Builders of small handling and assembly machines need a compact AC servo motor with a built-in absolute encoder, so that an axis knows its position after a power cut without a homing run. It bolts to their existing 40 mm motor mounts, drives a clamped coupling and runs from an existing servo amplifier. The loads don't fall when power goes, so no holding brake is needed. There is no room for cables behind the motor: both must leave toward the shaft end.

The maker builds small electric motors. Its press shop works flat sheet only and can't roll stamped strip on edge. Coils must be wound by machine.

| Item | Target or limit |
| --- | --- |
| Output | 100 W: 0.32 N m at 3000 rpm, continuous |
| Peak | 0.95 N m; top speed 6000 rpm |
| Amplifier | 200 V class, three-phase; 0.9 A rated, 2.8 A peak; 5 V, 3.6 V battery and one RS-485 pair for the encoder |
| Position | 18 bits a turn, turns counted on battery |
| Shaft loads | 88 N across, 20 mm from the mounting face; 59 N along |
| Bearing life | 20,000 h at 3000 rpm under these loads |
| Cooling | air of 0 to 40 °C, on a 150 × 150 mm metal plate; winding at most 130 °C (class B) |
| Sealing | IP65, except where the shaft passes out |
| Vibration | 0.04 g²/Hz, random |
| Mount | 40 mm square; pilot 30 h7, 2.5 mm high; two M4 socket-head screws on a 46 mm circle, fitted from the motor's side |
| Shaft | plain, 8 h6, tip 25 mm from the face, at least 18 mm clear for the coupling |
| Room | 95 mm behind the face; 65 mm above the flange's underside |
| Mass | 0.65 kg |
| Volume | 100,000 a year |

**Design reasoning**

### What 100 W in a 40 mm square asks for

Rated output is 0.32 N m × 314 rad/s = 100 W. Three things are tight: iron and copper inside 40 mm, the way out for the heat, and an encoder that sits next to a hot winding.

Bearing centres 3.2 and 58.8 mm behind the face give a span of 55.6 mm. The side load acts 23.2 mm ahead of the front one:

- rear bearing: 88 × 23.2 / 55.6 = 37 N
- front bearing: 88 + 37 = 125 N

### Sharing the square between iron, copper and wall

| Choice | Taken | Loses, and why |
| --- | --- | --- |
| Housing | resin moulded round the wound core, 1.3 mm over its flats | An aluminium shell with 2 mm walls cuts the core from 37.2 to 35.8 mm. With the same slots, back iron at the flats falls from 1.94 to 1.24 mm |
| Core | closed stamped rings, needle-wound | A jointed strip, wound open and rolled shut, would hold more copper, but this press shop can't roll it |
| Poles | 12 slots, 10 poles: winding factor 0.933, 60 cogging steps a turn | 8 poles: 0.866 and 24 steps |
| Core length | 39.5 mm | With 34.5 mm the winding would reach 132 °C on a bright plate, 2 K too much. 44.5 mm would run cooler still, but adds about 43 g and ends at 92.4 mm, which leaves only 2.6 mm of the room behind the face |
| Fixed bearing | rear | Fixed at the front, flange, sleeves and shaft length would all enter the encoder's optical gap |

### Torque from 64 turns on each tooth

The teeth are 3.0 mm wide. At an estimated 1.5 T, one carries 1.5 × 3.0 × 39.5 × 0.97 = 0.17 mWb. Four coils in series make 256 turns a phase, so the torque constant is at most 3 × 256 × 5 × 0.17 mWb × 0.966 / √2 = 0.45 N m/A. I plan with 0.42, for the flux wave isn't a pure sine.

- Rated: 0.32 / 0.42 = 0.76 A, against 0.9 A.
- Peak: 0.95 / 0.42 = 2.3 A, against 2.8 A.
- Back-EMF at 6000 rpm: 0.42 / √3 × 628 = 152 V between lines, against 200 V.

Wire of 0.25 mm gives about 8.7 Ω a phase. At peak current the warm copper takes √3 × 2.3 × 8.7 × 1.4 = 49 V between lines. With the back-EMF that uses up the 200 V before inductance, so 0.95 N m can't be had at 6000 rpm without field weakening. Warm, the copper loses 3 × 0.76² × 8.7 × 1.4 = 21 W; iron adds an estimated 4.6 W. I expect the winding at about 113 °C in air of 40 °C on a painted plate, and at up to 122 °C on a bright one. That needs a mineral-filled resin of 0.9 W/m K or more. With a core of 34.5 mm the motor would lose 29 W instead of 26 W, and on a bright plate the winding would reach 132 °C.

### Clamping the castings without loading the resin

Two steel sleeves, 50 mm long, are welded to the core's corners and moulded in. Flange and rear bracket bear on their ends, and M3 × 60 screws run through them. The sleeves set the castings' distance, keep the clamp load off the resin and carry earth from the core to both castings. The castings' flat faces lie on the resin over the coil ends and draw heat from it.

The other two corners are cut back to a radius of 3.7 mm about the mounting holes. A 7 mm M4 head goes in from the side, and its key reaches past the rear end.

### Shaft, bearings and magnet

Where the shaft steps from 8 to 9 mm, bending is 88 × 16.5 / 50.3 = 29 MPa. The 0.3 mm fillet about doubles it, to some 60 MPa, still low against the roughly 300 MPa that tempered C45 bears in rotating bending.

The rear bearing is a 607. It carries 37 N across and 59 N plus 17 N of preload along, which gives about 26,000 h. With the washer at its strongest, 21 N, at least 26,000 × (76/80)³ = 22,300 h remain. A steel retainer clamps its outer ring, which stands 0.3 mm out of its seat. The front bearing is a 699; it slides, and a wave washer loads it. For 20,000 h under 125 N it needs a dynamic rating of 125 × 3600^(1/3) = 1.92 kN, which is still to be confirmed for the bearing that is bought.

One ten-pole NdFeB ring sits on a steel yoke. Elastic silicone sets at 130 °C, with the yoke at its largest, so a hot rotor doesn't stretch the brittle ring. Glass tape over it brings the rotor to 22.1 mm in a 22.8 mm bore: an air gap of 0.35 mm.

### An encoder on a bracket of about 110 °C

A lamp shines through a coded glass disc and a grating onto a sensor under the board. A small ring magnet works two magnetic switches on the board, a quarter turn apart, and a microcontroller counts their pulses on the battery. The driver of the RS-485 pair and the regulator that makes the sensor's 3.3 V aren't drawn yet. The disc runs 0.5 mm from the grating. A PPS carrier and a stainless hub slow the heat, and on a bright plate I expect about 93 °C at the board. The connector is rated to 105 °C, the sensor to 110 °C, and the lamp and the turn-counting chips to 125 °C.

The disc is centred on the running shaft within 0.003 mm. At the tracks' radius of 8.4 mm that is still 1.2 arc minutes, or 15 counts.

### Two cables toward the shaft

Both plugs are bought right-angle types, screwed on top. The encoder's sits 2 mm off centre, so that a 4.4 mm cable passes the power plug with 0.2 mm to spare. The earth pin stands 0.6 mm above the phase pins and makes contact first. Inside, six wires run in a loop from socket to board, long enough to lay the cover aside; two more feed the lamp.

### Pieces, materials and processes

| Pieces | Material | Process and what it asks |
| --- | --- | --- |
| Flange, rear bracket | aluminium A380 | die-cast with 2° draft; seats turned |
| Stator body | BMC | moulded over the core; registers bored afterwards |
| Laminations (79) | M400-50A, 0.5 mm | progressive die |
| Tie sleeves | mild steel S235 | sawn, ground to length |
| Connection ring, encoder board | FR4 | circuit boards |
| End caps, power socket | PBT-GF30 V0 | moulded |
| Slot liners, labels | PET film | die-cut; liners creased |
| Power and earth pins | brass C260 | bent wire |
| Shaft | C45 | turned, tempered, ground |
| Yoke, balance rings | 11SMnPb30, brass C360 | turned |
| Encoder hub | stainless 303 | turned |
| Bearing retainer | stainless 301 | stamped |
| Encoder carrier | PPS-GF40 | moulded; posts faced, dowel holes reamed |
| Encoder cover | PBT-GF30 | moulded, one slide |
| Cover gasket | HNBR | moulded |
| Bearings, magnet, disc, plugs, screws | – | bought |

### Building it, and opening it again

1. Stack and weld the core, hard-solder the earth pin, then fit caps and liners and wind.
2. Fit the socket and the connection ring, mould the body and bore its registers.
3. Build and balance the rotor; put the rear bearing in its bracket.
4. Set the bracket on the stator, guide the rotor in from the front, and close with the flange and tie screws.
5. Fit carrier, hub, disc and board; plug in the harness and close the cover.

Four screws free the cover. Its guards keep a driver off the tie screws until then. A bearing change means taking off the hub and centring the disc again, so it is factory work.

### Check against the brief

| Target | Verdict |
| --- | --- |
| 0.32 N m, 3000 rpm; 0.95 N m peak; 6000 rpm | within the amplifier's current by the sums above; the speed up to which peak torque holds must be worked out with the inductance; to be tested |
| Winding 130 °C | to be tested: about 113 °C on a painted plate, up to 122 °C on a bright one |
| 18 bits, turns on battery | met as resolution (262,144 counts); accuracy is coarser; turn counting to be tested. The link to the amplifier is open: the board needs its RS-485 driver and regulator, and the buyer must name the protocol |
| Shaft loads | met at the shaft, about 60 MPa at the fillet against 300; the bearing retainer and its two M2 screws, which take up to 80 N rearward, to be tested |
| 20,000 h | rear met, at least 22,300 h; front to be confirmed on the ordered bearing |
| IP65 | to be tested; holds only with cables in both glands |
| Vibration | to be tested; screws have thread lock or spring washers |
| Mount and shaft | met: 40 mm square, pilot 30 h7 × 2.5 mm, M4 holes on 46 mm, shaft 8 h6 to 25 mm; 20.6 mm clear for the coupling (18 asked), between chamfer and fillet |
| Cables toward the shaft | met, for cables up to 4.4 mm; on a wide plate the power cable must turn aside within 24.7 mm, so its bend radius is at most 22.5 mm, to be checked against the cable's data |
| Room | met: 87.4 of 95 mm behind the face; 57.1 of 65 mm high |
| Mass | met: about 0.53 of 0.65 kg |
| 100,000 a year | tooling suits it; cycle times of winding and disc centring to be tested |

design.py (build123d, millimetres) builds the pieces and their assembly, and ends with product, the parts list, where each made piece names the folder of its shop programs. Its other words: bodies: what moves as one, the first standing still; joins: how the copies of a body hold; joints: a tree, each at 0 in the pose drawn; cables: drawn only; order: each copy with the way it comes from, and how far; show: about six seconds of the product at work; stands: false if it is held, hung or bolted down; mounted: what a wall, door or bench holds; carries: the load of its use; yearly: how many are made in a year; spec: the ratings, loads, sizes and flows of such a product; drives: what moves each axis; tools: tool points with their payload; tolerances: datums, sizes and fits that matter, by piece. Part 1 of 2:

FILE: design.py
"""AC servo motor: 40 mm flange, 100 W, 200 V class, with an absolute encoder."""

import functools
import math

from build123d import *


# Housing pieces are drawn in the motor's frame: Z along the shaft, rearward from the mounting face; Y up, toward the plugs.

# Mounting face: the standard one of 40 mm servo motors (pilot 30 h7, two holes for M4 on PCD 46, shaft 8 h6 x 25)
FLANGE, FLANGE_T, FLANGE_R = 40, 5, 3
FLANGE_EDGE_R, CAST_STOCK = 1, 0.4  # facing leaves a trace of the cast edge's round
PILOT_D, PILOT_H = 30, 2.5
BOLT_CIRCLE, MOUNT_HOLE, MOUNT_ANGLE, TIE_ANGLE = 46, 4.5, 45, 135
SHAFT_HOLE = 10.2
LEAD_IN, ROOT_R = 0.3, 0.6
CAST_DRAFT, CORE_DRAFT, MOULD_DRAFT = 2, 5, 0.6
SLIP, GLUE = 0.02, 0.04
SHRINK_FIT, BEARING_FIT = 0.02, 0.004  # interference of the rotor's yoke, and of the bearings (k5)
BALANCE_FIT = 0.01  # the brass rings are so much tighter than the yoke: they outgrow the shaft by as much at 120 C

# Screws
M2, M2_5, M3 = 2, 2.5, 3
PITCH = {M2: 0.4, M2_5: 0.45, M3: 0.5}
CLEAR = {M2: 2.4, M2_5: 2.7, M3: 3.4}
ISO7045_HEAD, TIE_HEAD = (4, 1.6), (5.6, 2.4)  # across, high
JIS_SEMS = {M2: (3.5, 1.3, 0.5), M2_5: (4.5, 1.7, 0.6)}  # JIS B 1188: head across and high, and the captive spring washer, which counts in the length
TIE_L, COVER_SCREW_L, POWER_SCREW_L, SIGNAL_SCREW_L = 60, 28, 6, 12
SHORT_SCREW_L, CARRIER_SCREW_L, HUB_SCREW_L = 5, 10, 8
PLAIN_WASHER = (5, 0.3)  # captive under the carrier screws' spring washers: across, thick
BLIND_THREAD, BLIND_DRILL = 4.6, 5.4  # blind M2 holes
INSERT_D, INSERT_L, INSERT_ROOM, PAD_INSERT_ROOM = 3, 3, 0.9, 0.6

# Bearings and registers
FRONT_BEARING = (9, 20, 6, 12.4)  # 699: bore, outside, width, over the inner ring
REAR_BEARING = (7, 19, 6, 10.8)  # 607, C 2.34 kN: 26,000 h at 3000 rpm under 37 N across and 76 N along
BALL_D = 3.2  # of the front bearing
FRONT_BEARING_Z, REAR_BEARING_Z = 0.2, 55.8  # the rear one stands 0.3 out of its seat (0.12 at the least), so its retainer always bears on it
WAVE_OD, WAVE_ID, WAVE_T, WAVE_GAP, WAVES = 19.6, 16, 0.2, 1.2, 3
WAVE_BITE = 0.1  # the washer's crests are drawn this far into what they press on
REGISTER_D, REGISTER_L, REGISTER_DEPTH, REGISTER_PLAY = 23.2, 1.5, 1.7, 0.02
BEARING_RELIEF_D = 16.4

# Stator body
BODY_W, BODY_END, BODY_R = 39.8, 55, 3.4
RELIEF_R = 3.7  # clears an M4 socket head
PAD_Z, PAD_X, PAD_TOP, PAD_EDGE_R = 36.4, 6.5, 23.2, 0.4

# Stator core and winding: 12 slots, one coil of 64 turns on each tooth
# The wire is 0.25 (0.297 over its enamel), laid in close layers beside the needle's lane.
TEETH, TOOTH_PHASE = 12, 15
CORE_Z, SHEET_T, SHEETS = 9.8, 0.5, 79  # stacked to its length within +0.4 and -0.1
CORE_W, CORE_RELIEF_R, CORE_EDGE_R = 37.2, 5, 0.6
BORE_D = 22.8
TOOTH_W, SHOE_X, YOKE_X, SLOT_MOUTH, SLOT_R = 3, 12.1, 16.4, 1.6, 0.3
SLOT_BOTTOM_R = 9  # a round bottom keeps the back iron deep where a slot faces a flat of the core
NEEDLE_LANE, LANE_X = 1.3, 16.4  # stays free between two coils and between the liner's lips, for a needle of 0.9; the resin fills it
LINER_T, LINER_OUT = 0.125, 1.5  # the liner stands this far out of the core, into both end caps
CAP_D, CAP_T, SADDLE_H, INNER_FLANGE_H, OUTER_FLANGE_H = 36.2, 1.6, 1.8, 2.8, 2.7
CAP_STUB = (0.4, 2)  # room for the gate's stub on the rim
COIL_END_H, STAND_X, STAND_SIZE = 3.5, 17.55, (0.9, 2)  # four stands carry the connection ring at the coil ends' height
PEG_X, PEG_D, PEG_L, PEG_CRUSH, PEGS = 17.5, 1, 1.6, 0.05, 4  # their holes leave a tooth's width of iron at its root
TERMINAL_X, TERMINAL_Y, TERMINAL_D, TERMINAL_DEPTH, TERMINAL_FIT = 17.25, 1.3, 0.6, 1.5, 0.01  # two on each tooth; solder and resin lock them later
LEAD_D, LEAD_WRAP_H, TERMINAL_HOLE = 0.3, 0.6, 0.9  # the wire's ends make two turns round their terminals
TIE_SLEEVE_D = 4.8
RING_T, RING_ID, RING_OD = 0.8, 26.4, 36.6
RING_TAB = [(-1, 16), (-5.6, 21.8), (-14.6, 21.8), (-14.6, 19), (-11.7, 17.2), (-11.7, 12)]
TAIL_OUT = 0.3  # terminals and pins stand this far out of the ring

# Power socket: W, V, U and earth, in the order of X
PIN_D, PIN_HOLE, PIN_PITCH, PIN_X, PIN_Z = 1, 1.2, 3.2, -8.4, 45.2
PIN_TAIL_Y, PIN_TIP_Y, PIN_BEND_R, PIN_POINT, PIN_FIT = 20.2, 29.4, 1.5, 0.25, 0.02
EARTH_TIP_Y, EARTH_TAIL_Z = 30, 39.2  # the earth pin makes first and breaks last
SOCKET_W, SOCKET_L, SOCKET_Y, SOCKET_H, SOCKET_KEY = 12.2, 6, 21.8, 3, 2.5
SOCKET_WALL, SOCKET_TOP, SOCKET_PLAY, SOCKET_LEAD_IN = 1.3, 30.2, 0.15, 0.6
SOCKET_STUB_D, SOCKET_STUB_H = 1.8, 0.6  # room for the gate's stub under the socket

# Rotor: 10 poles
SHAFT_D, SHAFT_TIP, SHAFT_USABLE, SHAFT_CHAMFER, SHAFT_ROOT_R = 8, -25, 21.5, 0.6, 0.3
CENTRE_D, CENTRE_MOUTH, CENTRE_DEPTH = 1.6, 3.35, 3.6  # centre hole A 1.6 of ISO 866
COLLAR_D, SEAT_D, NECK_D, STUB_D, SHAFT_END = 12, 10.5, 10, 6, 67
STUB_SETBACK, STUB_PLAY, STUB_THREAD, STUB_DRILL = 0.3, 0.01, 6.5, 8.5
MAGNET_T, YOKE_D, WRAP_T = 2.5, 16.8, 0.15  # they leave an air gap of 0.35
MAGNET_END_PLAY = 0.15  # at each end, between the magnet and a balance ring
BALANCE_D, BALANCE_T = 21.8, 2.6

# Rear bracket and encoder cover share one outline
BRACKET_END, COVER_END = 61.5, 87.4
BLOCK_W, BLOCK_TOP, ARC_R = 26, 21, 19.9
SIDE_H, SIDE_STEP, BOSS_X, BOSS_Y = 8.1, 0.8, 19.4, (12.8, 13.4)
TIE_LUG, TIE_LUG_R, TIE_SEAT_Z = 19.3, 3, 61
COVER_SCREW_X, COVER_SCREW_Y, COVER_SEAT_Z, RECESS_R = 17, 10.4, 84.4, 2.7
GUARD_Z, GUARD_T, GUARD_OUT, GUARD_R, GUARD_POCKET, GUARD_RIM = 65.9, 2.7, (19.25, 20.3), 1.8, 1, 1
GASKET_T, GASKET_GAP = 0.7, 0.8
BEAD_H, BEAD_W, BEAD_INSET = 0.3, 0.7, 0.15
COVER_WALL, COVER_BOSS_R, FOOT_R, COVER_PINS_MEET = 2.6, 3.25, 2.2, 75
SPIGOT_ID, SPIGOT_OD, SPIGOT_H = 31, 33.2, 2  # locating ring on the bracket
RIB_W, RIB_Y, RIB_Z = 4.6, 16, 64
WINDOW_W, WINDOW_L = 5.6, 7.4

# Encoder
RETAINER_T, RETAINER_D, RETAINER_BORE, RETAINER_EAR_R, RETAINER_PCD, RETAINER_ANGLE = 1, 20.6, 13.6, 2.3, 23.2, 45
CARRIER_D, CARRIER_SKIRT, CARRIER_WALL, CARRIER_FLOOR_Z, CARRIER_FLOOR_T, CARRIER_HOLE = 30.8, 1.1, 1.9, 65.1, 2.2, 11
POST_R, POST_D, POST_ANGLES, POST_PROUD, FOOT_ANGLES = 12.8, 4.4, (35, 145, 270), 0.8, (0, 180)
DOWEL_R, DOWEL_ANGLES, DOWEL_D, DOWEL_L = 13, (120, 305), 2.5, 18  # they take carrier and board one way only, and hold the zero angle
DOWEL_FIT, DOWEL_PLAY, DOWEL_DEPTH, DOWEL_DRILL, DOWEL_BOSS_Z = 0.02, 0.05, 3.8, (2.3, 4.4), 63
SCREEN_R, SCREENS = 13.9, [(35, 110), (210, 120)]  # walls between the posts: start and sweep
BOARD_Z, BOARD_D, BOARD_T = 74.5, 31, 1
TRACK_R = 8.4  # code tracks, lamp and sensor lie this far above the shaft
LAMP_D, LAMP_H, LAMP_RIM_D, LAMP_RIM_T, LAMP_SEAT_D = 3.2, 4.6, 4, 0.6, 3.3
LAMP_LEAD_X, LAMP_LEAD_Z, LAMP_LEAD_Y, LAMP_WIRE_Y = 1.1, 63.6, 10.7, 12.2
WIRE_D, WIRE_HOLE, WIRE_WAY, SLEEVE_D, SLEEVE_L = 0.5, 0.7, 1.2, 1.4, 2.6
HUB_D, HUB_WEB, HUB_FLANGE_D, HUB_FLANGE_T, HUB_SPIGOT_D, HUB_COUNTERBORE = 10, (67.6, 70), 13, 1.2, 8.5, 6
DISC_Z, DISC_D, DISC_T, DISC_BORE = 71.5, 20.4, 1, 8.8  # the bore leaves room to centre the tracks
TURN_MAGNET_D, TURN_MAGNET_BORE, TURN_MAGNET_T = 10.8, 8.6, 1.1
SENSOR_W, SENSOR_T, GRATING_W, GRATING_T = 5, 1, 3.6, 0.5
TURN_SWITCH, TURN_SWITCH_ANGLES = (2.9, 1.3, 1.1), (225, 315)  # over the turn magnet, a quarter turn apart
TURN_COUNTER, TURN_COUNTER_X = (4, 4, 0.9), -8
HEADER_Y, HEADER_SIZE, HEADER_WAYS, HEADER_PITCH = 8.2, (8, 2.9, 4.25), 6, 1  # the pattern of JST SH
HARNESS_Y, HARNESS_PITCH, HARNESS_PLUG, HARNESS_PROUD = 17.6, 0.8, (7, 2, 5), 2.05
LOOP_Z, LOOP_Y, LOOP_R, HARNESS_BEND_R = 84, -8, 2.2, 1.5  # the harness's spare length

# Power plug
POWER_Z, POWER_L, POWER_X, POWER_FOOT_T = 37.1, 16, (-18.7, -0.4), 2.5  # the whole plug lifts off beside the encoder's cable
POWER_GROOVE, POWER_GROOVE_R, POWER_GASKET_W, POWER_GASKET_T = (14.7, 8.5, 0.8), 1.4, 0.85, 1
POWER_HOOD_X, POWER_HOOD_L, POWER_TOP, POWER_HOOD_R = (-16.3, POWER_X[1]), 13.2, 36.7, 1.6
POWER_SCREWS = [(-16.3, 39.3), (-16.3, 51)]
POWER_SCREWS += [(-2.6, POWER_SCREWS[1][1])]
POWER_AXIS, POWER_NECK_D, POWER_NUT_Z, POWER_NOTCH = (-7.5, 30.1), 10, 24.7, (5, 2.4)
POWER_BLEND_R, POWER_BEVEL, PLUG_EDGE_R = 1.7, 1.2, 0.3
POWER_NUT = dict(d=12.4, length=9.5, tip_d=8.4, cone=4, ribs=30, rib_depth=0.45, rib_from=3.4, rib_to=9.5)
POWER_CHAMBER_H, CONTACT_D, CONTACT_L, CONTACT_Y = 10.5, 1.8, 6.4, 25.4

# Encoder plug and socket
SIGNAL_X, SIGNAL_Z = 2, 74.2  # off centre, so that its cable passes the power plug
SIGNAL_PLATE, SIGNAL_PLATE_Z, SIGNAL_PLATE_T, SIGNAL_GASKET_GAP = (23.4, 21.6), 73.3, 1.9, 0.7
SIGNAL_GASKET_T, SIGNAL_COLLAR_D = 0.9, 3.2
SIGNAL_SKIRT, SIGNAL_SEAT_Y, SIGNAL_SCREW_PITCH = (16, 18.4), 29.6, (10.6, 11.8)
SIGNAL_AXIS_Y, SIGNAL_HOOD_D, SIGNAL_HOOD_Z, SIGNAL_HOOD_END = 30.4, 13.4, 63.5, 83
SIGNAL_NECK_D, SIGNAL_NUT_Z = 11, 54.6
SIGNAL_NUT = dict(d=13, length=8.7, tip_d=9.4, cone=2.4, ribs=48, rib_depth=0.2, rib_from=3.6, rib_to=8)
SIGNAL_CHAMBER, SIGNAL_BOSS_H, SIGNAL_PIN_D, SIGNAL_PIN_L, SIGNAL_PIN_PITCH = (7, 8, 9.5), 2.5, 0.5, 3, 2
SIGNAL_KEY = (3, 0.9, 3.8)  # wide, thick, high; it stands above the pins, so a plug that is turned round never touches them
NUT_MOUTH, NUT_NOSE, BUSH_L, CABLE_BORE, SCALLOP_R = 6.4, 1.6, 2.6, 4.4, 2.05

# Labels, left blank: size, and the middle's Y and Z
LABEL_T, LABEL_R = 0.1, 0.7
APPROVAL_LABEL, APPROVAL_AT = (38, 12.4), (10.3, 25)
HEAT_LABEL, HEAT_AT = 17, (-6.4, 18.2)
RATING_LABEL, RATING_AT = (36, 20), (-2, 27)


def polar(radius, angle):
    return radius * math.cos(math.radians(angle)), radius * math.sin(math.radians(angle))


def slope(angle):
    return math.tan(math.radians(angle))


CORNER = polar(BOLT_CIRCLE / 2, MOUNT_ANGLE)[0]
SPIGOT_R = (REGISTER_D - REGISTER_PLAY) / 2
FRONT_FLOOR = FRONT_BEARING_Z - WAVE_GAP
FRONT_SEAT_D, REAR_SEAT_D = FRONT_BEARING[0] + BEARING_FIT, REAR_BEARING[0] + BEARING_FIT
SLOT_ANGLE = 360 / TEETH
CORE_L = SHEET_T * SHEETS
CORE_END = CORE_Z + CORE_L
COIL_X = (SHOE_X + LINER_T, YOKE_X - LINER_T)
SLOT_RADII = (SLOT_R, SLOT_R, SLOT_BOTTOM_R, SLOT_R, SLOT_R)  # of the slot wall's corners, in their order
COIL_WINDOW = TOOTH_W + 2 * LINER_T
COIL_GAP, SHOE_GAP = (width / 2 / math.cos(math.radians(SLOT_ANGLE / 2)) for width in (NEEDLE_LANE, SLOT_MOUTH))  # to the middle of the slot
LINER_LIP, SHOE_LIP = (SHOE_X * slope(SLOT_ANGLE / 2) - gap - TOOTH_W / 2 for gap in (COIL_GAP, SHOE_GAP))
LINER_L, MAGNET_L = CORE_L + 2 * LINER_OUT, CORE_L - 2 * MAGNET_END_PLAY
RING_Z = CORE_END + COIL_END_H
TERMINAL_Z = CORE_END + OUTER_FLANGE_H - TERMINAL_DEPTH
EARTH_TAIL_Y = (CORE_W + PIN_D) / 2
TAIL_END = RING_Z + RING_T + TAIL_OUT
HUB_Z = REAR_BEARING_Z + REAR_BEARING[2]
HUB_END = DISC_Z + DISC_T + TURN_MAGNET_T
COVER_Z = BRACKET_END + GASKET_GAP
BOARD_TOP = BOARD_Z + BOARD_T
CARRIER_FLOOR_TOP = CARRIER_FLOOR_Z + CARRIER_FLOOR_T
POWER_SEAT_Y = PAD_TOP + POWER_FOOT_T
SIGNAL_PLATE_TOP = BLOCK_TOP + SIGNAL_PLATE_T
SIGNAL_SKIRT_Y = SIGNAL_PLATE_TOP + SIGNAL_GASKET_GAP

TIE_AT = [polar(BOLT_CIRCLE / 2, TIE_ANGLE + a) for a in (0, 180)]
MOUNT_AT = [polar(BOLT_CIRCLE / 2, MOUNT_ANGLE + a) for a in (0, 180)]
COVER_SCREWS = [(sx * COVER_SCREW_X, sy * COVER_SCREW_Y) for sx, sy in ((-1, 1), (-1, -1), (1, -1), (1, 1))]
RETAINER_SCREWS = [polar(RETAINER_PCD / 2, RETAINER_ANGLE + a) for a in (0, 180)]
CARRIER_SCREWS = [polar(POST_R, a) for a in FOOT_ANGLES]
POSTS = [polar(POST_R, a) for a in POST_ANGLES]
DOWELS = [polar(DOWEL_R, a) for a in DOWEL_ANGLES]
SIGNAL_SCREWS = [(SIGNAL_X + sx * SIGNAL_SCREW_PITCH[0] / 2, SIGNAL_Z + sz * SIGNAL_SCREW_PITCH[1] / 2) for sx in (-1, 1) for sz in (-1, 1)]
TOOTH_ANGLES = [TOOTH_PHASE + k * SLOT_ANGLE for k in range(TEETH)]
TERMINALS = [polar(math.hypot(TERMINAL_X, TERMINAL_Y), a + side * math.degrees(math.atan2(TERMINAL_Y, TERMINAL_X))) for a in TOOTH_ANGLES for side in (-1, 1)]
PIN_XS = [PIN_X + (k - 1.5) * PIN_PITCH for k in range(4)]
*PHASE_XS, EARTH_X = PIN_XS
LAMP_WIRES = [(side * LAMP_LEAD_X, LAMP_WIRE_Y) for side in (-1, 1)]

BASE = (Align.CENTER, Align.CENTER, Align.MIN)
HANG = (Align.CENTER, Align.CENTER, Align.MAX)


# ---------------------------------------------------------------- planes and outlines


def across(z):
    """The plane square to the shaft at z."""
    return Plane.XY.offset(z)


def deck(y, x=0, z=0):
    """The level plane at height y, facing up; its own x is the motor's X, its own y the motor's -Z."""
    return Plane((x, y, z), x_dir=(1, 0, 0), z_dir=(0, 1, 0))


def half_section(points):
    """The section (radius, z) of a turned shape."""
    with BuildSketch(Plane.XZ) as s:
        Polygon(*points, align=None)
    return s.sketch


def drafted(outline, z_from, z_to, angle, tip_r=0):
    """The outline at z_from, drawn out to z_to and narrowing by the draft angle; tip_r rounds its far end."""
    with BuildPart() as p:
        extrude(across(z_from) * outline, z_to - z_from, dir=(0, 0, 1))
        draft(p.faces() - p.faces().filter_by(Plane.XY), across(z_from), angle if z_to > z_from else -angle)
        if tip_r:
            fillet(p.faces().sort_by(Axis.Z)[-(z_to > z_from)].edges(), tip_r)
    return p.part


def near(vertices, points):
    return [v for v in vertices if any(math.dist((v.X, v.Y), p) < 0.05 for p in points)]


def disc(d, at=(0, 0)):
    with BuildSketch() as s:
        with Locations(at):
            Circle(d / 2)
    return s.sketch


def arc_slot(radius, start, sweep, width):
    with BuildSketch() as s:
        with BuildLine(mode=Mode.PRIVATE) as middle:
            CenterArc((0, 0), radius, start, sweep)
        SlotArc(middle.wire(), width)
    return s.sketch


def relieved_square(width, corner_r, relief_r, lip_r):
    """A square whose corners behind the two mounting holes are cut away, rounded about the holes' axes."""
    edge = CORNER - relief_r
    with BuildSketch() as s:
        RectangleRounded(width, width, corner_r)
        with PolarLocations((edge + FLANGE / 4) * math.sqrt(2), 2, MOUNT_ANGLE, rotate=False):
            RectangleRounded(FLANGE / 2, FLANGE / 2, relief_r, mode=Mode.SUBTRACT)
        fillet(near(s.vertices(), [(k * a, k * b) for k in (1, -1) for a, b in ((edge, width / 2), (width / 2, edge))]), lip_r)
    return s.sketch


def rear_outline(top=BLOCK_TOP, lugs=False):
    """Four blocks with arcs between them; the side blocks carry the cover screws, and lugs the tie screws."""
    step = [(FLANGE / 2, SIDE_H), (BOSS_X, SIDE_H + SIDE_STEP)]
    side = [(BOSS_X, -BOSS_Y[0]), *[(x, -y) for x, y in reversed(step)], *step, (BOSS_X, BOSS_Y[1])]
    with BuildSketch() as s:
        Circle(ARC_R)
        Rectangle(2 * TIE_LUG, 2 * TIE_LUG, mode=Mode.INTERSECT)
        Polygon(*side, *[(-x, -y) for x, y in side], align=None)
        with Locations((0, (top - FLANGE / 2) / 2)):
            RectangleRounded(BLOCK_W, top + FLANGE / 2, 1)
        fillet(near(s.vertices(), [(-BOSS_X, BOSS_Y[0]), (BOSS_X, -BOSS_Y[0])]), BOSS_X - COVER_SCREW_X)
        fillet(near(s.vertices(), [(BOSS_X, BOSS_Y[1]), (-BOSS_X, -BOSS_Y[1])]), 0.8)
        if lugs:
            with PolarLocations(TIE_LUG / math.sqrt(2), 2, TIE_ANGLE, rotate=False):
                RectangleRounded(TIE_LUG, TIE_LUG, TIE_LUG_R)
    return s.sketch


def tapped_hole(d, thread, drill):
    """A blind thread below z = 0, with the tap drill's run-on and point."""
    core = (d - PITCH[d]) / 2
    with BuildPart() as p:
        revolve(half_section([(0, 0), (0, -drill - core * slope(31)), (core, -drill), (core, -thread), (d / 2, -thread), (d / 2, 0)]), Axis.Z)
    return p.part


def ring(outside, bore, length, lead_in=0):
    with BuildPart() as p:
        with BuildSketch():
            Circle(outside / 2)
            Circle(bore / 2, mode=Mode.SUBTRACT)
        extrude(amount=length)
        if lead_in:
            chamfer(p.edges().filter_by(GeomType.CIRCLE), lead_in)
    return p.part


# ---------------------------------------------------------------- castings


def flange_outline(grow=0):
    with BuildSketch() as s:
        RectangleRounded(FLANGE + 2 * grow, FLANGE + 2 * grow, FLANGE_R + grow)
    return s.sketch


def make_front_flange():
    """Its flat back lies on the resin over the coil ends, and takes their heat to the machine."""
    bore, end = (FRONT_BEARING[1] + SLIP / 2) / 2, FLANGE_T + REGISTER_L
    with BuildPart() as p:
        add(drafted(flange_outline(), FLANGE_T, -CAST_STOCK, CAST_DRAFT, FLANGE_EDGE_R))
        split(bisect_by=Plane.XY)
        # pilot for the machine, and register for the stator
        revolve(half_section([(0, -PILOT_H), (PILOT_D / 2 - LEAD_IN, -PILOT_H), (PILOT_D / 2, LEAD_IN - PILOT_H), (PILOT_D / 2, 0),
                              (SPIGOT_R, FLANGE_T), (SPIGOT_R, end - LEAD_IN), (SPIGOT_R - LEAD_IN, end), (0, end)]), Axis.Z)
        # shaft passage and sliding seat of the front bearing
        revolve(half_section([(0, -PILOT_H), (SHAFT_HOLE / 2, -PILOT_H), (SHAFT_HOLE / 2, FRONT_FLOOR), (bore, FRONT_FLOOR),
                              (bore, end - LEAD_IN), (bore + LEAD_IN, end), (0, end)]), Axis.Z, mode=Mode.SUBTRACT)
        with Locations(MOUNT_AT):
            Hole(MOUNT_HOLE / 2)
        with Locations([Location((x, y, 0), (180, 0, 0)) for x, y in TIE_AT]):
            CounterSinkHole(M3 / 2, CLEAR[M3] / 2, counter_sink_angle=90)
    return p.part


def dowel_hole():
    """Reamed below z = 0, with the drill's run-on and point."""
    seat, core, drill = (DOWEL_D - DOWEL_FIT) / 2, DOWEL_DRILL[0] / 2, DOWEL_DRILL[1]
    with BuildPart() as p:
        revolve(half_section([(0, 0), (0, -drill - core * slope(31)), (core, -drill), (core, -DOWEL_DEPTH), (seat, -DOWEL_DEPTH), (seat, 0)]), Axis.Z)
    return p.part


def make_rear_bracket():
    """Like the flange, it lies on the resin with its whole face, and takes the heat of the rear coil ends."""
    front, seat, relief = BODY_END - REGISTER_L, REAR_BEARING[1] / 2, BEARING_RELIEF_D / 2
    inner, outer, top = SPIGOT_ID / 2, SPIGOT_OD / 2, BRACKET_END + SPIGOT_H
    with BuildPart() as p:
        add(drafted(rear_outline(lugs=True), TIE_SEAT_Z, BODY_END, CAST_DRAFT))
        extrude(across(TIE_SEAT_Z) * rear_outline(), BRACKET_END - TIE_SEAT_Z)
        # register for the stator, and ring that locates the gasket and the cover
        revolve(half_section([(0, front), (SPIGOT_R - LEAD_IN, front), (SPIGOT_R, front + LEAD_IN), (SPIGOT_R, BODY_END), (0, BODY_END)]), Axis.Z)
        revolve(half_section([(inner, BRACKET_END), (outer, BRACKET_END), (outer, top - LEAD_IN), (outer - LEAD_IN, top), (inner + LEAD_IN, top), (inner, top - LEAD_IN)]), Axis.Z)
        # seat of the fixed bearing
        revolve(half_section([(0, front), (relief, front), (relief, REAR_BEARING_Z), (seat, REAR_BEARING_Z), (seat, BRACKET_END - LEAD_IN),
                              (seat + LEAD_IN, BRACKET_END), (0, BRACKET_END)]), Axis.Z, mode=Mode.SUBTRACT)
        with Locations(across(BRACKET_END)):
            with Locations(TIE_AT):
                Hole(CLEAR[M3] / 2)
            with Locations(COVER_SCREWS):
                Hole(M2_5 / 2)
            with Locations(DOWELS):
                add(dowel_hole(), mode=Mode.SUBTRACT)
            with Locations(RETAINER_SCREWS + CARRIER_SCREWS):
                add(tapped_hole(M2, BLIND_THREAD, BLIND_DRILL), mode=Mode.SUBTRACT)
    return p.part


# ---------------------------------------------------------------- stator


def core_corners():
    """Half of the core's outline (x, y, radius): a corner cut through a tie screw's axis, and a relief behind a mounting hole."""
    half, edge = CORE_W / 2, CORNER - CORE_RELIEF_R
    cut = 2 * CORNER - half
    return [(cut, -half, 0), (half, -cut, 0), (half, edge, CORE_EDGE_R), (edge, edge, CORE_RELIEF_R), (edge, half, CORE_EDGE_R)]


def core_outline():
    corners = [(k * x, k * y, r) for k in (1, -1) for x, y, r in core_corners()]
    with BuildSketch() as s:
        Polygon(*[(x, y) for x, y, _ in corners], align=None)
        for radius in (CORE_RELIEF_R, CORE_EDGE_R):
            fillet(near(s.vertices(), [(x, y) for x, y, r in corners if r == radius]), radius)
    return s.sketch


def slot_wall(lip):
    """The corners of a slot that lies about the X axis, from the back of one tooth's shoe round to the next."""
    half = [(SHOE_X, TOOTH_W / 2 + lip), (SHOE_X, TOOTH_W / 2), (YOKE_X, TOOTH_W / 2)]
    half = [Vector(x, y).rotate(Axis.Z, -SLOT_ANGLE / 2) for x, y in half]
    return [*[(v.X, v.Y) for v in half], (YOKE_X / math.cos(math.radians(SLOT_ANGLE / 2)), 0), *[(v.X, -v.Y) for v in reversed(half)]]


def slot_corners():
    """The same with the slot's mouth, which runs on into the bore."""
    return [(BORE_D / 2 - 1, -SLOT_MOUTH / 2), *slot_wall(SHOE_LIP), (BORE_D / 2 - 1, SLOT_MOUTH / 2)]


def slot_outline():
    with BuildSketch() as s:
        Polygon(*slot_corners(), align=None)
        for corner, radius in zip(slot_corners()[2:-2], SLOT_RADII):
            fillet(near(s.vertices(), [corner]), radius)
    return s.sketch


def slots():
    with BuildSketch() as s:
        with PolarLocations(0, TEETH, TOOTH_PHASE + SLOT_ANGLE / 2):
            add(slot_outline())
    return s.sketch


def make_stator_lamination():
    with BuildPart() as p:
        with BuildSketch():
            add(core_outline())
            add(slots(), mode=Mode.SUBTRACT)
            Circle(BORE_D / 2, mode=Mode.SUBTRACT)
            with Locations(TIE_AT):
                Circle(TIE_SLEEVE_D / 2, mode=Mode.SUBTRACT)
            with PolarLocations(PEG_X, PEGS, TOOTH_PHASE):
                Circle(PEG_D / 2, mode=Mode.SUBTRACT)
        extrude(amount=SHEET_T)
    return p.part


def make_tie_sleeve():
    """Welded along the stack. Both castings bear on its ends: it sets their distance, takes the tie screw's load off the resin, and earths them."""
    return ring(TIE_SLEEVE_D, CLEAR[M3], BODY_END - FLANGE_T)


def make_slot_liner():
    with BuildPart() as p:
        with BuildSketch():
            with BuildLine():
                FilletPolyline(*slot_wall(LINER_LIP), radius=SLOT_RADII)
                offset(amount=LINER_T, side=Side.LEFT)
            make_face()
        extrude(amount=LINER_L, dir=(0, 0, 1))
    return p.part


def tooth_sector(x0, x1, gap):
    """One tooth's share of a ring, between two distances from the axis."""
    edge = [(x, x * slope(SLOT_ANGLE / 2) - gap) for x in (x0, x1)]
    with BuildSketch() as s:
        Polygon(*[(x, -y) for x, y in edge], *reversed(edge), align=None)
    return s.sketch


def pin_seat(d, fit):
    """Six flats grip a round pin, and what they yield goes into the corners, so the plastic round it isn't stretched."""
    with BuildSketch() as s:
        RegularPolygon((d - fit) / 2, 6, major_radius=False)
    return s.sketch


def winding_outline():
    """All that lies inside the lined bottoms of the slots, with a tooth on the X axis."""
    with BuildSketch() as s:
        RegularPolygon(COIL_X[1], TEETH, major_radius=False, rotation=SLOT_ANGLE / 2)
        fillet(s.vertices(), SLOT_BOTTOM_R - LINER_T)
    return s.sketch


def cap_rim():
    """The end cap's outer flange."""
    with BuildSketch() as s:
        Circle(CAP_D / 2)
        add(winding_outline(), rotation=TOOTH_PHASE, mode=Mode.SUBTRACT)
    return s.sketch


def cap_stands():
    with BuildSketch() as s:
        with PolarLocations(STAND_X, PEGS):
            Rectangle(*STAND_SIZE)
    return s.sketch


def make_end_cap():
    """The liners run on through its slots, and its flanges close over their ends. It serves both ends of the core."""
    crown = SADDLE_H - CAP_T
    with BuildPart() as tooth:
        # saddle under the coil's end turns, and the flange that keeps them out of the bore
        with BuildSketch(Plane.YZ.offset(COIL_X[0])):
            with Locations((0, CAP_T - crown)):
                RectangleRounded(TOOTH_W, 4 * crown, crown)
        extrude(amount=COIL_X[1] - COIL_X[0])
        extrude(across(CAP_T) * tooth_sector(BORE_D / 2 - 1, COIL_X[0], SHOE_GAP), INNER_FLANGE_H - CAP_T)
    with BuildPart() as peg:
        # its six edges crush in the core's hole
        with BuildSketch():
            RegularPolygon(PEG_D / 2 + PEG_CRUSH, 6, rotation=30)
        extrude(amount=-PEG_L)
        chamfer(peg.faces().sort_by(Axis.Z)[0].edges(), LEAD_IN)
    with BuildPart() as p:
        with BuildSketch():
            Circle(CAP_D / 2)
            add(slots(), mode=Mode.SUBTRACT)
        extrude(amount=CAP_T)
        extrude(across(CAP_T) * cap_rim(), OUTER_FLANGE_H - CAP_T)
        extrude(across(OUTER_FLANGE_H) * cap_stands(), COIL_END_H - OUTER_FLANGE_H)
        with PolarLocations(0, TEETH, TOOTH_PHASE):
            add(tooth.part)
        Hole(BORE_D / 2)
        with PolarLocations(PEG_X, PEGS, TOOTH_PHASE):
            add(peg.part)
        with BuildSketch(across(OUTER_FLANGE_H)):
            with Locations(TERMINALS):
                add(pin_seat(TERMINAL_D, TERMINAL_FIT))
        extrude(amount=-TERMINAL_DEPTH, mode=Mode.SUBTRACT)
    return p.part


def make_coil_terminal():
    with BuildPart() as p:
        Cylinder(TERMINAL_D / 2, TAIL_END - TERMINAL_Z, align=BASE)
        chamfer(p.edges().filter_by(GeomType.CIRCLE), TERMINAL_D / 3)
    return p.part


@functools.cache
def coil_envelope():
    """A coil with its window filled, about the middle of its tooth; its end turns spread flat."""
    build = COIL_X[1] * slope(SLOT_ANGLE / 2) - COIL_GAP - COIL_WINDOW / 2
    outside = Plane.YZ.offset(COIL_X[1])
    with BuildPart() as p:
        with BuildSketch(outside):
            RectangleRounded(COIL_WINDOW + 2 * build, CORE_L + 2 * (SADDLE_H + build), SADDLE_H - LINER_OUT + build)
        extrude(amount=COIL_X[0] - COIL_X[1])
        draft(p.faces() - p.faces().filter_by(Plane.YZ), outside, -SLOT_ANGLE / 2)
        extrude(winding_outline(), CORE_L / 2 + COIL_END_H, both=True, mode=Mode.INTERSECT)
    return p.part


def make_coil():
    with BuildPart() as p:
        add(coil_envelope())
        with BuildSketch(Plane.YZ):
            RectangleRounded(COIL_WINDOW, CORE_L + 2 * SADDLE_H, SADDLE_H - LINER_OUT)
        extrude(amount=YOKE_X, mode=Mode.SUBTRACT)
        # start and finish of the wire, which the winder wraps round the terminals
        with BuildSketch(across(CORE_L / 2 + OUTER_FLANGE_H)):
            with Locations((TERMINAL_X, -TERMINAL_Y), (TERMINAL_X, TERMINAL_Y)):
                Circle(TERMINAL_D / 2 + LEAD_D)
                Rectangle(TERMINAL_X - COIL_X[1] + LEAD_D, LEAD_D, align=(Align.MAX, Align.CENTER))
                Circle(TERMINAL_D / 2, mode=Mode.SUBTRACT)
        extrude(amount=LEAD_WRAP_H)
    return p.part


def ring_outline():
    with BuildSketch() as s:
        Circle(RING_OD / 2)
        Polygon(*RING_TAB, align=None)
        fillet([v for v in s.vertices() if v.Y > RING_TAB[-1][1]], 0.6)
        Circle(RING_ID / 2, mode=Mode.SUBTRACT)
    return s.sketch


def make_connection_ring():
    with BuildPart() as p:
        extrude(ring_outline(), RING_T)
        with Locations(TERMINALS):
            Hole(TERMINAL_HOLE / 2)
        with Locations([(x, PIN_TAIL_Y) for x in PHASE_XS]):
            Hole(PIN_HOLE / 2)
    return p.part


def bent_pin(rise, tail):
    """From its tip down to the bend, and on along the shaft's direction."""
    with BuildPart() as p:
        with BuildLine():
            path = FilletPolyline((0, rise, 0), (0, 0, 0), (0, 0, tail), radius=PIN_BEND_R)
        with BuildSketch(Plane(path @ 0, z_dir=path % 0)):
            Circle(PIN_D / 2)
        sweep()
        chamfer(p.faces().filter_by(GeomType.PLANE).edges(), PIN_POINT)
    return p.part


def make_power_pin():
    """Its tail goes through the connection ring."""
    return bent_pin(PIN_TIP_Y - PIN_TAIL_Y, TAIL_END - PIN_Z)


def make_earth_pin():
    """Its tail lies forward along the top of the core."""
    return bent_pin(EARTH_TIP_Y - EARTH_TAIL_Y, EARTH_TAIL_Z - PIN_Z)


def socket_outline(grow=0):
    """One wall is shorter, and a rib in the plug fills its place: turned round, the plug stops on the other wall before a contact touches."""
    with BuildSketch() as s:
        Rectangle(SOCKET_W + 2 * grow, SOCKET_L + 2 * grow)
        with Locations((SOCKET_W / 2 - SOCKET_KEY + grow, SOCKET_L / 2 - SOCKET_WALL + grow)):
            Rectangle(SOCKET_W, SOCKET_L, align=Align.MIN, mode=Mode.SUBTRACT)
    return s.sketch


def socket_block():
    """A floor, and two walls that stand higher than the pins: they guard them, and guide the plug before it touches them."""
    with BuildSketch() as walls:
        add(socket_outline())
        Rectangle(SOCKET_W, SOCKET_L - 2 * SOCKET_WALL, mode=Mode.SUBTRACT)
    with BuildPart() as p:
        extrude(socket_outline(), SOCKET_H)
        add([drafted(wall, SOCKET_H, SOCKET_TOP - SOCKET_Y, MOULD_DRAFT) for wall in walls.faces()])
        chamfer([e for e in p.edges().group_by(Axis.Z)[-1] if abs(e.center().Y) > SOCKET_L / 2 - SOCKET_WALL + LEAD_IN], SOCKET_LEAD_IN)
    return p.part


def make_power_socket():
    with BuildPart() as p:
        add(socket_block())
        with BuildSketch():
            with GridLocations(PIN_PITCH, 0, len(PIN_XS), 1):
                add(pin_seat(PIN_D, PIN_FIT))
        extrude(amount=SOCKET_H, mode=Mode.SUBTRACT)
    return p.part


@functools.cache
def stator_skin():
    with BuildPart() as pad:
        # pad of the power plug, flush with one side
        with Locations((-BODY_W / 2, 0, PAD_Z)):
            Box(PAD_X + BODY_W / 2, PAD_TOP, BODY_END - PAD_Z, align=Align.MIN)
        draft([pad.faces().sort_by(Axis.Z)[0], pad.faces().sort_by(Axis.X)[-1]], deck(PAD_TOP), CAST_DRAFT)
        fillet([e for e in pad.edges() if e.center().Y > 0 and e.center().Z < BODY_END], PAD_EDGE_R)
    with BuildPart() as p:
        extrude(across(FLANGE_T) * relieved_square(BODY_W, BODY_R, RELIEF_R, 0.8), BODY_END - FLANGE_T)
        add(pad.part)
    return p.part


def slot_resin():
    """A slot's mouth and the needle's lane: the resin in them shuts the slot, covers the shoes' tips, and parts the two coils."""
    half = [*slot_corners()[:2], slot_wall(LINER_LIP)[0], (LANE_X, -NEEDLE_LANE / 2)]
    with BuildSketch() as s:
        Polygon(*half, *[(x, -y) for x, y in reversed(half)], align=None)
    return s.sketch


def mandrel_ribs():
    """They index the core in the mould by its slots' mouths; their backs have draft."""
    ends = [(0, 0), (REGISTER_D / 2, 0), (REGISTER_D / 2, REGISTER_DEPTH)]
    with BuildPart() as p:
        revolve(half_section([*[(r, FLANGE_T + z) for r, z in ends], (BORE_D / 2, CORE_Z + CORE_L / 2), *[(r, BODY_END - z) for r, z in reversed(ends)]]), Axis.Z)
        extrude(slots(), BODY_END, mode=Mode.INTERSECT)
    return p.part


@functools.cache
def stator_insert():
    """All that the resin is moulded round: core, sleeves, end caps, coils, ring, socket, pins and threaded inserts.."""
    with BuildSketch() as inner_flanges:
        RegularPolygon(COIL_X[0], TEETH, major_radius=False)
    with BuildPart() as p:
        extrude(across(CORE_Z) * core_outline(), CORE_L)
        for outline, height in ((disc(CAP_D), CAP_T), (inner_flanges.sketch, INNER_FLANGE_H), (cap_rim(), OUTER_FLANGE_H)):
            extrude(across(CORE_Z - height) * outline, CORE_L + 2 * height)
        extrude(across(CORE_Z) * cap_stands().rotate(Axis.Z, 2 * TOOTH_PHASE), -COIL_END_H)
        with Locations([Location((*polar(CAP_D / 2, turn), z), (0, 0, turn)) for z, turn in ((CORE_Z - CAP_T, 2 * TOOTH_PHASE), (CORE_END, 0))]):
            Box(*CAP_STUB, CAP_T, align=BASE)
        # the resin that seeps between the turns and under the ring is left out
        with Locations(across(CORE_END)):
            add(ring(CAP_D, RING_ID, COIL_END_H))
        with BuildSketch(across(CORE_Z - COIL_END_H)):
            with PolarLocations(0, TEETH, TOOTH_PHASE + SLOT_ANGLE / 2):
                add(slot_resin())
        extrude(amount=CORE_L + 2 * COIL_END_H, mode=Mode.SUBTRACT)
        with Locations(across(CORE_Z + CORE_L / 2)), PolarLocations(0, TEETH, TOOTH_PHASE):
            add(coil_envelope())
        extrude(across(RING_Z) * ring_outline(), RING_T)
        with Locations([(x, y, RING_Z) for x, y in TERMINALS]):
            Cylinder(TERMINAL_D / 2, TAIL_END - RING_Z, align=BASE)
        with Locations([(x, y, FLANGE_T) for x, y in TIE_AT]):
            Cylinder(TIE_SLEEVE_D / 2, BODY_END - FLANGE_T, align=BASE)
        with Locations([(x, PIN_TAIL_Y, PIN_Z) for x in PHASE_XS]):
            add(make_power_pin())
        with Locations((EARTH_X, EARTH_TAIL_Y, PIN_Z)):
            add(make_earth_pin())
        # the brazed seam under the earth pin
        with Locations((EARTH_X, CORE_W / 2, EARTH_TAIL_Z)):
            Box(1.4 * PIN_D, 1.4 * PIN_D, PIN_Z - EARTH_TAIL_Z, align=BASE)
        with Locations(deck(SOCKET_Y, PIN_X, PIN_Z)):
            add(socket_block())
            Cylinder(SOCKET_STUB_D / 2, SOCKET_STUB_H, align=HANG)
        with Locations([deck(PAD_TOP, x, z) for x, z in POWER_SCREWS]):
            add(make_insert())
        Cylinder(BORE_D / 2, BODY_END, align=BASE, mode=Mode.SUBTRACT)
    return p.part


def stator_moulding():
    with BuildPart() as p:
        add(stator_skin())
        Cylinder(BORE_D / 2, BODY_END, align=BASE, mode=Mode.SUBTRACT)
        add(mandrel_ribs(), mode=Mode.SUBTRACT)
        add(stator_insert(), mode=Mode.SUBTRACT)
        # passages of the plug's screws through the pad's inserts
        with Locations([deck(PAD_TOP, x, z) for x, z in POWER_SCREWS]):
            Cylinder(M2 / 2, INSERT_L + PAD_INSERT_ROOM, align=HANG, mode=Mode.SUBTRACT)
    return p.part


def make_stator_body():
    with BuildPart() as p:
        add(stator_moulding())
        # registers for both castings, bored true to the core
        for z, way in ((FLANGE_T, 1), (BODY_END, -1)):
            revolve(half_section([(0, z), (REGISTER_D / 2 + LEAD_IN, z), (REGISTER_D / 2, z + way * LEAD_IN), (REGISTER_D / 2, z + way * REGISTER_DEPTH),
                                  (0, z + way * REGISTER_DEPTH)]), Axis.Z, mode=Mode.SUBTRACT)
    return p.part


# ---------------------------------------------------------------- rotor


def shaft_steps():
    """Each diameter of the shaft, with where it begins and ends."""
    ends = [SHAFT_TIP, SHAFT_TIP + SHAFT_USABLE, FRONT_BEARING_Z + FRONT_BEARING[2], CORE_Z - BALANCE_T, CORE_END + BALANCE_T + 0.5, REAR_BEARING_Z, HUB_Z - STUB_SETBACK, SHAFT_END]
    return list(zip((SHAFT_D, FRONT_SEAT_D, COLLAR_D, SEAT_D + SHRINK_FIT, NECK_D, REAR_SEAT_D, STUB_D - STUB_PLAY), ends, ends[1:]))


def shaft_profile(stock=0):
    """The outside (radius, z) from tip to stub, with a lead-in wherever something is pushed on; stock is left on the seats."""
    tip, front, collar, seat, neck, rear, stub = [(d / 2, a, b) for d, a, b in shaft_steps()]
    points = [(tip[0] - SHAFT_CHAMFER, tip[1]), (tip[0] + stock, tip[1] + SHAFT_CHAMFER + stock), (tip[0] + stock, tip[2])]
    points += [(front[0] - LEAD_IN / 2, front[1]), (front[0] + stock, front[1] + LEAD_IN + 2 * stock), (front[0] + stock, front[2])]
    points += [(collar[0], collar[1]), (collar[0], collar[2]), (seat[0] + stock, seat[1]), (seat[0] + stock, seat[2] - 0.5 - stock), (neck[0], neck[1]), (neck[0], neck[2])]
    for r, a, b in (rear, stub):
        points += [(r + stock, a), (r + stock, b - LEAD_IN - 2 * stock), (r - LEAD_IN / 2, b)]
    return points


def make_shaft():
    cone = (CENTRE_MOUTH - CENTRE_D) / 2 / slope(30)
    centre = [(0, CENTRE_DEPTH + CENTRE_D / 2 * slope(31)), (CENTRE_D / 2, CENTRE_DEPTH), (CENTRE_D / 2, cone), (CENTRE_MOUTH / 2, 0)]
    with BuildPart() as p:
        revolve(half_section([*[(r, SHAFT_TIP + z) for r, z in centre], *shaft_profile(), (0, SHAFT_END)]), Axis.Z)
        fillet([e for e in p.edges().filter_by(GeomType.CIRCLE) if math.dist((e.radius, e.arc_center.Z), shaft_profile()[2]) < 0.05], SHAFT_ROOT_R)
        # thread for the hub's screw, with a 60 degree mouth for the grinder's centre
        with Locations((0, 0, SHAFT_END)):
            add(tapped_hole(M3, STUB_THREAD, STUB_DRILL), mode=Mode.SUBTRACT)
            Cone(0, CENTRE_MOUTH / 2, CENTRE_MOUTH / 2 / slope(30), align=HANG, mode=Mode.SUBTRACT)
    return p.part


def make_rotor_yoke():
    return ring(YOKE_D, SEAT_D, CORE_L, LEAD_IN)

def make_balance_ring():
    # Its balancing holes differ from rotor to rotor, and are left out
    return ring(BALANCE_D, SEAT_D - BALANCE_FIT, BALANCE_T, LEAD_IN)


def make_rotor_magnet():
    """One ring; the magnetising head sets its ten poles on the finished rotor."""
    return ring(YOKE_D + 2 * MAGNET_T, YOKE_D + 2 * GLUE, MAGNET_L)


def make_magnet_wrap():
    return ring(YOKE_D + 2 * (MAGNET_T + WRAP_T), YOKE_D + 2 * MAGNET_T, MAGNET_L)


def make_front_inner_ring():
    bore, outside, width, over = FRONT_BEARING
    with BuildPart() as p:
        add(ring(over, bore, width))
        with Locations((0, 0, width / 2)):
            Torus((bore + outside) / 4, BALL_D / 2 + 0.01, mode=Mode.SUBTRACT)
    return p.part


def make_front_outer_ring():
    """With the path of its balls, and both shields."""
    bore, outside, width, over = FRONT_BEARING
    inside = outside - (over - bore)
    with BuildPart() as p:
        add(ring(outside, inside, width))
        with Locations((0, 0, 0.3), (0, 0, width - 0.5)):
            add(ring(inside + 0.5, over + 0.2, 0.2))
        with Locations((0, 0, width / 2)):
            Torus((bore + outside) / 4, BALL_D / 2)
    return p.part


def make_rear_inner_ring():
    bore, _, width, over = REAR_BEARING
    return ring(over, bore, width)


def make_rear_outer_ring():
    """With its balls and shields, which stand back from the faces."""
    bore, outside, width, over = REAR_BEARING
    with BuildPart() as p:
        add(ring(outside, outside - (over - bore), width))
        with Locations((0, 0, 0.3)):
            add(ring(outside - 1, over + 0.06, width - 0.6))
    return p.part


def make_wave_washer():
    swing, steps = (WAVE_GAP + 2 * WAVE_BITE - WAVE_T) / 2, 8
    with BuildPart() as p:
        for half_wave in range(2 * WAVES):
            for k in range(steps + 1):
                angle = (half_wave + k / steps) * 180 / WAVES
                middle = (*polar((WAVE_OD + WAVE_ID) / 4, angle), WAVE_GAP / 2 + swing * math.sin(math.radians(WAVES * angle)))
                with BuildSketch(Plane(middle, x_dir=(*polar(1, angle), 0), z_dir=(*polar(1, angle + 90), 0))):
                    Rectangle((WAVE_OD - WAVE_ID) / 2, WAVE_T)
            loft()
    return p.part


def retainer_outline():
    along = math.acos((RETAINER_D / 2 - RETAINER_EAR_R) / (RETAINER_PCD / 2))
    hub, ear = polar(RETAINER_D / 2, math.degrees(along)), polar(RETAINER_EAR_R, math.degrees(along))
    ear = (ear[0] + RETAINER_PCD / 2, ear[1])
    with BuildSketch() as s:
        with BuildLine():
            CenterArc((RETAINER_PCD / 2, 0), RETAINER_EAR_R, 0, math.degrees(along))
            Line(ear, hub)
            RadiusArc(hub, (0, RETAINER_D / 2), -RETAINER_D / 2)
            mirror(about=Plane.YZ)
            mirror(about=Plane.XZ)
        make_face()
    return s.sketch


def make_bearing_retainer():
    with BuildPart() as p:
        extrude(retainer_outline(), RETAINER_T, dir=(0, 0, 1))
        Hole(RETAINER_BORE / 2)
        with PolarLocations(RETAINER_PCD / 2, 2):
            Hole(CLEAR[M2] / 2)
    return p.part


# ---------------------------------------------------------------- encoder


def make_encoder_hub():
    """Its nose clamps the rear bearing's inner ring, which sets the disc's height."""
    flange = DISC_Z - HUB_FLANGE_T
    with BuildPart() as p:
        revolve(half_section([(STUB_D / 2 + LEAD_IN, HUB_Z), (HUB_D / 2, HUB_Z), (HUB_D / 2, flange), (HUB_FLANGE_D / 2, flange), (HUB_FLANGE_D / 2, DISC_Z),
                              (HUB_SPIGOT_D / 2, DISC_Z), (HUB_SPIGOT_D / 2, HUB_END - LEAD_IN), (HUB_SPIGOT_D / 2 - LEAD_IN, HUB_END), (HUB_COUNTERBORE / 2, HUB_END),
                              (HUB_COUNTERBORE / 2, HUB_WEB[1]), (CLEAR[M3] / 2, HUB_WEB[1]), (CLEAR[M3] / 2, HUB_WEB[0]), (STUB_D / 2, HUB_WEB[0]), (STUB_D / 2, HUB_Z + LEAD_IN)]), Axis.Z)
    return p.part


def make_code_disc():
    return ring(DISC_D, DISC_BORE, DISC_T)


def make_turn_magnet():
    return ring(TURN_MAGNET_D, TURN_MAGNET_BORE, TURN_MAGNET_T)


def carrier_moulding():
    """Of plastic, so that the board stays under 95 C on a bracket of 110."""
    with BuildPart() as p:
        # a floor on a skirt, which bridges the bearing retainer
        add(drafted(disc(CARRIER_D), BRACKET_END, CARRIER_FLOOR_TOP, MOULD_DRAFT))
        add(drafted(disc(CARRIER_D - 2 * CARRIER_SKIRT), BRACKET_END, CARRIER_FLOOR_Z, MOULD_DRAFT, ROOT_R), mode=Mode.SUBTRACT)
        # feet under the screws, and bosses round the dowels
        add([drafted(disc(POST_D, at), CARRIER_FLOOR_Z, BRACKET_END, MOULD_DRAFT) for at in CARRIER_SCREWS])
        add([drafted(disc(POST_D, at), CARRIER_FLOOR_Z, DOWEL_BOSS_Z, MOULD_DRAFT) for at in DOWELS])
        # posts for the board, guides of the dowels, and screens against stray light
        add([drafted(disc(POST_D, at), CARRIER_FLOOR_TOP, BOARD_Z, MOULD_DRAFT) for at in POSTS])
        add([drafted(disc(POST_D, at), CARRIER_FLOOR_TOP, BOARD_Z - POST_PROUD, MOULD_DRAFT) for at in DOWELS])
        add([drafted(arc_slot(SCREEN_R, *arc, CARRIER_WALL), CARRIER_FLOOR_TOP, BOARD_Z - POST_PROUD, MOULD_DRAFT) for arc in SCREENS])
    return p.part


def make_dowel():
    with BuildPart() as p:
        Cylinder(DOWEL_D / 2, DOWEL_L, align=BASE)
        chamfer(p.edges().filter_by(GeomType.CIRCLE), DOWEL_D / 10)
    return p.part


def make_encoder_carrier():
    with BuildPart() as p:
        add(carrier_moulding())
        # ways of the hub, the lamp, its wires, the screws and the dowels; threads for the board
        with Locations(across(CARRIER_FLOOR_TOP)):
            Hole(CARRIER_HOLE / 2)
            with Locations((0, TRACK_R)):
                Hole(LAMP_SEAT_D / 2)
            with Locations(LAMP_WIRES):
                Hole(WIRE_WAY / 2)
            with Locations(CARRIER_SCREWS):
                Hole(CLEAR[M2] / 2)
            with Locations(DOWELS):
                Hole((DOWEL_D + DOWEL_PLAY) / 2)
        with Locations([(x, y, BOARD_Z) for x, y in POSTS]):
            add(tapped_hole(M2, BLIND_THREAD, BLIND_DRILL), mode=Mode.SUBTRACT)
    return p.part


def make_encoder_lamp():
    with BuildPart() as p:
        Cylinder(LAMP_D / 2, LAMP_H, align=BASE)
        fillet(p.edges().sort_by(Axis.Z)[-1], 0.4 * LAMP_D)
        Cylinder(LAMP_RIM_D / 2, LAMP_RIM_T, align=HANG)
        for x in (-LAMP_LEAD_X, LAMP_LEAD_X):
            with BuildLine():
                lead = FilletPolyline((x, 0, 0), (x, 0, LAMP_LEAD_Z - CARRIER_FLOOR_Z), (x, LAMP_LEAD_Y - TRACK_R, LAMP_LEAD_Z - CARRIER_FLOOR_Z), radius=0.5)
            with BuildSketch(Plane(lead @ 0, z_dir=lead % 0)):
                Circle(WIRE_D / 2)
            sweep(path=lead)
    return p.part


def make_encoder_board():
    with BuildPart() as p:
        Cylinder(BOARD_D / 2, BOARD_T, align=BASE)
        with Locations(POSTS):
            Hole(CLEAR[M2] / 2)
        with Locations(DOWELS):
            Hole((DOWEL_D + DOWEL_PLAY) / 2)
        with Locations(LAMP_WIRES):
            Hole(WIRE_HOLE / 2)
    return p.part


def plate(width, length, thickness, corner=0.2):
    with BuildPart() as p:
        with BuildSketch():
            RectangleRounded(width, length, corner)
        extrude(amount=thickness)
    return p.part


def harness_plug_outline(grow=0):
    """Two ribs on one side key it."""
    with BuildSketch() as s:
        Rectangle(HARNESS_PLUG[0] + 2 * grow, HARNESS_PLUG[1] + 2 * grow)
        with Locations((0, HARNESS_PLUG[1] / 2)), GridLocations(HARNESS_PLUG[0] - 1.6, 0, 2, 1):
            Rectangle(0.6 + 2 * grow, 0.4 + 2 * grow)
    return s.sketch


def make_board_header():
    with BuildPart() as p:
        Box(*HEADER_SIZE, align=BASE)
        extrude(across(HEADER_SIZE[2]) * harness_plug_outline(-SLIP / 2), HARNESS_PROUD - HARNESS_PLUG[2], mode=Mode.SUBTRACT)
    return p.part


def make_harness_plug():
    with BuildPart() as p:
        extrude(harness_plug_outline(), HARNESS_PLUG[2])
        with Locations((0, 0, HARNESS_PLUG[2])), GridLocations(HEADER_PITCH, 0, HEADER_WAYS, 1):
            Hole(WIRE_HOLE / 2, HARNESS_PROUD)
    return p.part


def guard_outline(hand, inset=0):
    """A corner behind a tie screw."""
    size = (GUARD_OUT[0] - COVER_SCREW_Y, GUARD_OUT[1] - (hand < 0) * (BLOCK_TOP - FLANGE / 2) - COVER_SCREW_Y)
    with BuildSketch() as s:
        with Locations((-hand * (COVER_SCREW_Y + size[0] / 2), hand * (COVER_SCREW_Y + size[1] / 2))):
            RectangleRounded(size[0] - 2 * inset, size[1] - 2 * inset, GUARD_R - inset)
    return s.sketch


def screw_recesses(grow=0):
    side = 4 * RECESS_R
    with BuildSketch() as s:
        with GridLocations(2 * (COVER_SCREW_X - RECESS_R) + side, 2 * (COVER_SCREW_Y - RECESS_R) + side, 2, 2):
            RectangleRounded(side + 2 * grow, side + 2 * grow, RECESS_R + grow)
    return s.sketch.faces()


@functools.cache
def cover_room(grow=0):
    """The hollow of the cover."""
    wall = COVER_WALL - grow
    with BuildSketch() as s:
        Circle(FLANGE / 2 - wall)
        with Locations((0, (BLOCK_TOP - FLANGE / 2) / 2)):
            RectangleRounded(BLOCK_W - 2 * wall, BLOCK_TOP + FLANGE / 2 - 2 * wall + 0.3, 1)
        with Locations(COVER_SCREWS):
            Circle(COVER_BOSS_R - grow, mode=Mode.SUBTRACT)
        fillet([v for v in s.vertices() if abs(v.Y) < FLANGE / 2 - wall - 1.5], 1)
    with BuildPart() as p:
        add(drafted(s.sketch, COVER_Z, COVER_END - wall, MOULD_DRAFT, ROOT_R))
        add([drafted(f, COVER_END, COVER_SEAT_Z - 0.7 * wall, CAST_DRAFT) for f in screw_recesses(0.7 * wall)], mode=Mode.SUBTRACT)
    return p.part


def cover_rib(x):
    """Carries two inserts for the encoder plug."""
    with BuildSketch() as s:
        with Locations((x, RIB_Y)):
            RectangleRounded(RIB_W, BLOCK_TOP - RIB_Y - 0.5, 1, align=(Align.CENTER, Align.MIN))
    return drafted(s.sketch, COVER_END - 1, RIB_Z, MOULD_DRAFT)


def cover_window():
    with BuildPart() as p:
        with BuildSketch():
            RectangleRounded(WINDOW_W, WINDOW_L, 0.6)
        extrude(amount=-COVER_WALL - 0.4)
    return p.part


def guard_pocket(hand):
    return drafted(guard_outline(hand, GUARD_RIM), GUARD_Z, GUARD_Z + GUARD_POCKET, CORE_DRAFT)


def make_encoder_cover():
    with BuildPart() as p:
        add([drafted(rear_outline(BLOCK_TOP + 0.5), GUARD_Z, end, MOULD_DRAFT) for end in (COVER_Z, COVER_END)])
        split(bisect_by=deck(BLOCK_TOP), keep=Keep.BOTTOM)
        # guards that keep a driver off the tie screws, hollow toward their heads
        for hand in (1, -1):
            add(drafted(guard_outline(hand), GUARD_Z, GUARD_Z + GUARD_T, CAST_DRAFT) - guard_pocket(hand))
        add([drafted(f, COVER_END, COVER_SEAT_Z, CAST_DRAFT) for f in screw_recesses(0.1)], mode=Mode.SUBTRACT)
        add(cover_room(), mode=Mode.SUBTRACT)
        add([cover_rib(SIGNAL_X + side * SIGNAL_SCREW_PITCH[0] / 2) for side in (-1, 1)])
        # feet that stand on the bracket and limit the gasket's squeeze
        with Locations([(x, y, BRACKET_END) for x, y in COVER_SCREWS]):
            Cylinder(FOOT_R, GASKET_GAP, align=BASE)
        add([drafted(disc(CLEAR[M2_5], at), COVER_PINS_MEET, end, -MOULD_DRAFT) for at in COVER_SCREWS for end in (BRACKET_END, COVER_SEAT_Z)], mode=Mode.SUBTRACT)
        # window for the socket, and holes for the inserts
        add(deck(BLOCK_TOP, SIGNAL_X, SIGNAL_Z) * cover_window(), mode=Mode.SUBTRACT)
        with Locations([deck(BLOCK_TOP, x, z) for x, z in SIGNAL_SCREWS]):
            Hole(INSERT_D / 2, INSERT_L + INSERT_ROOM)
    return p.part
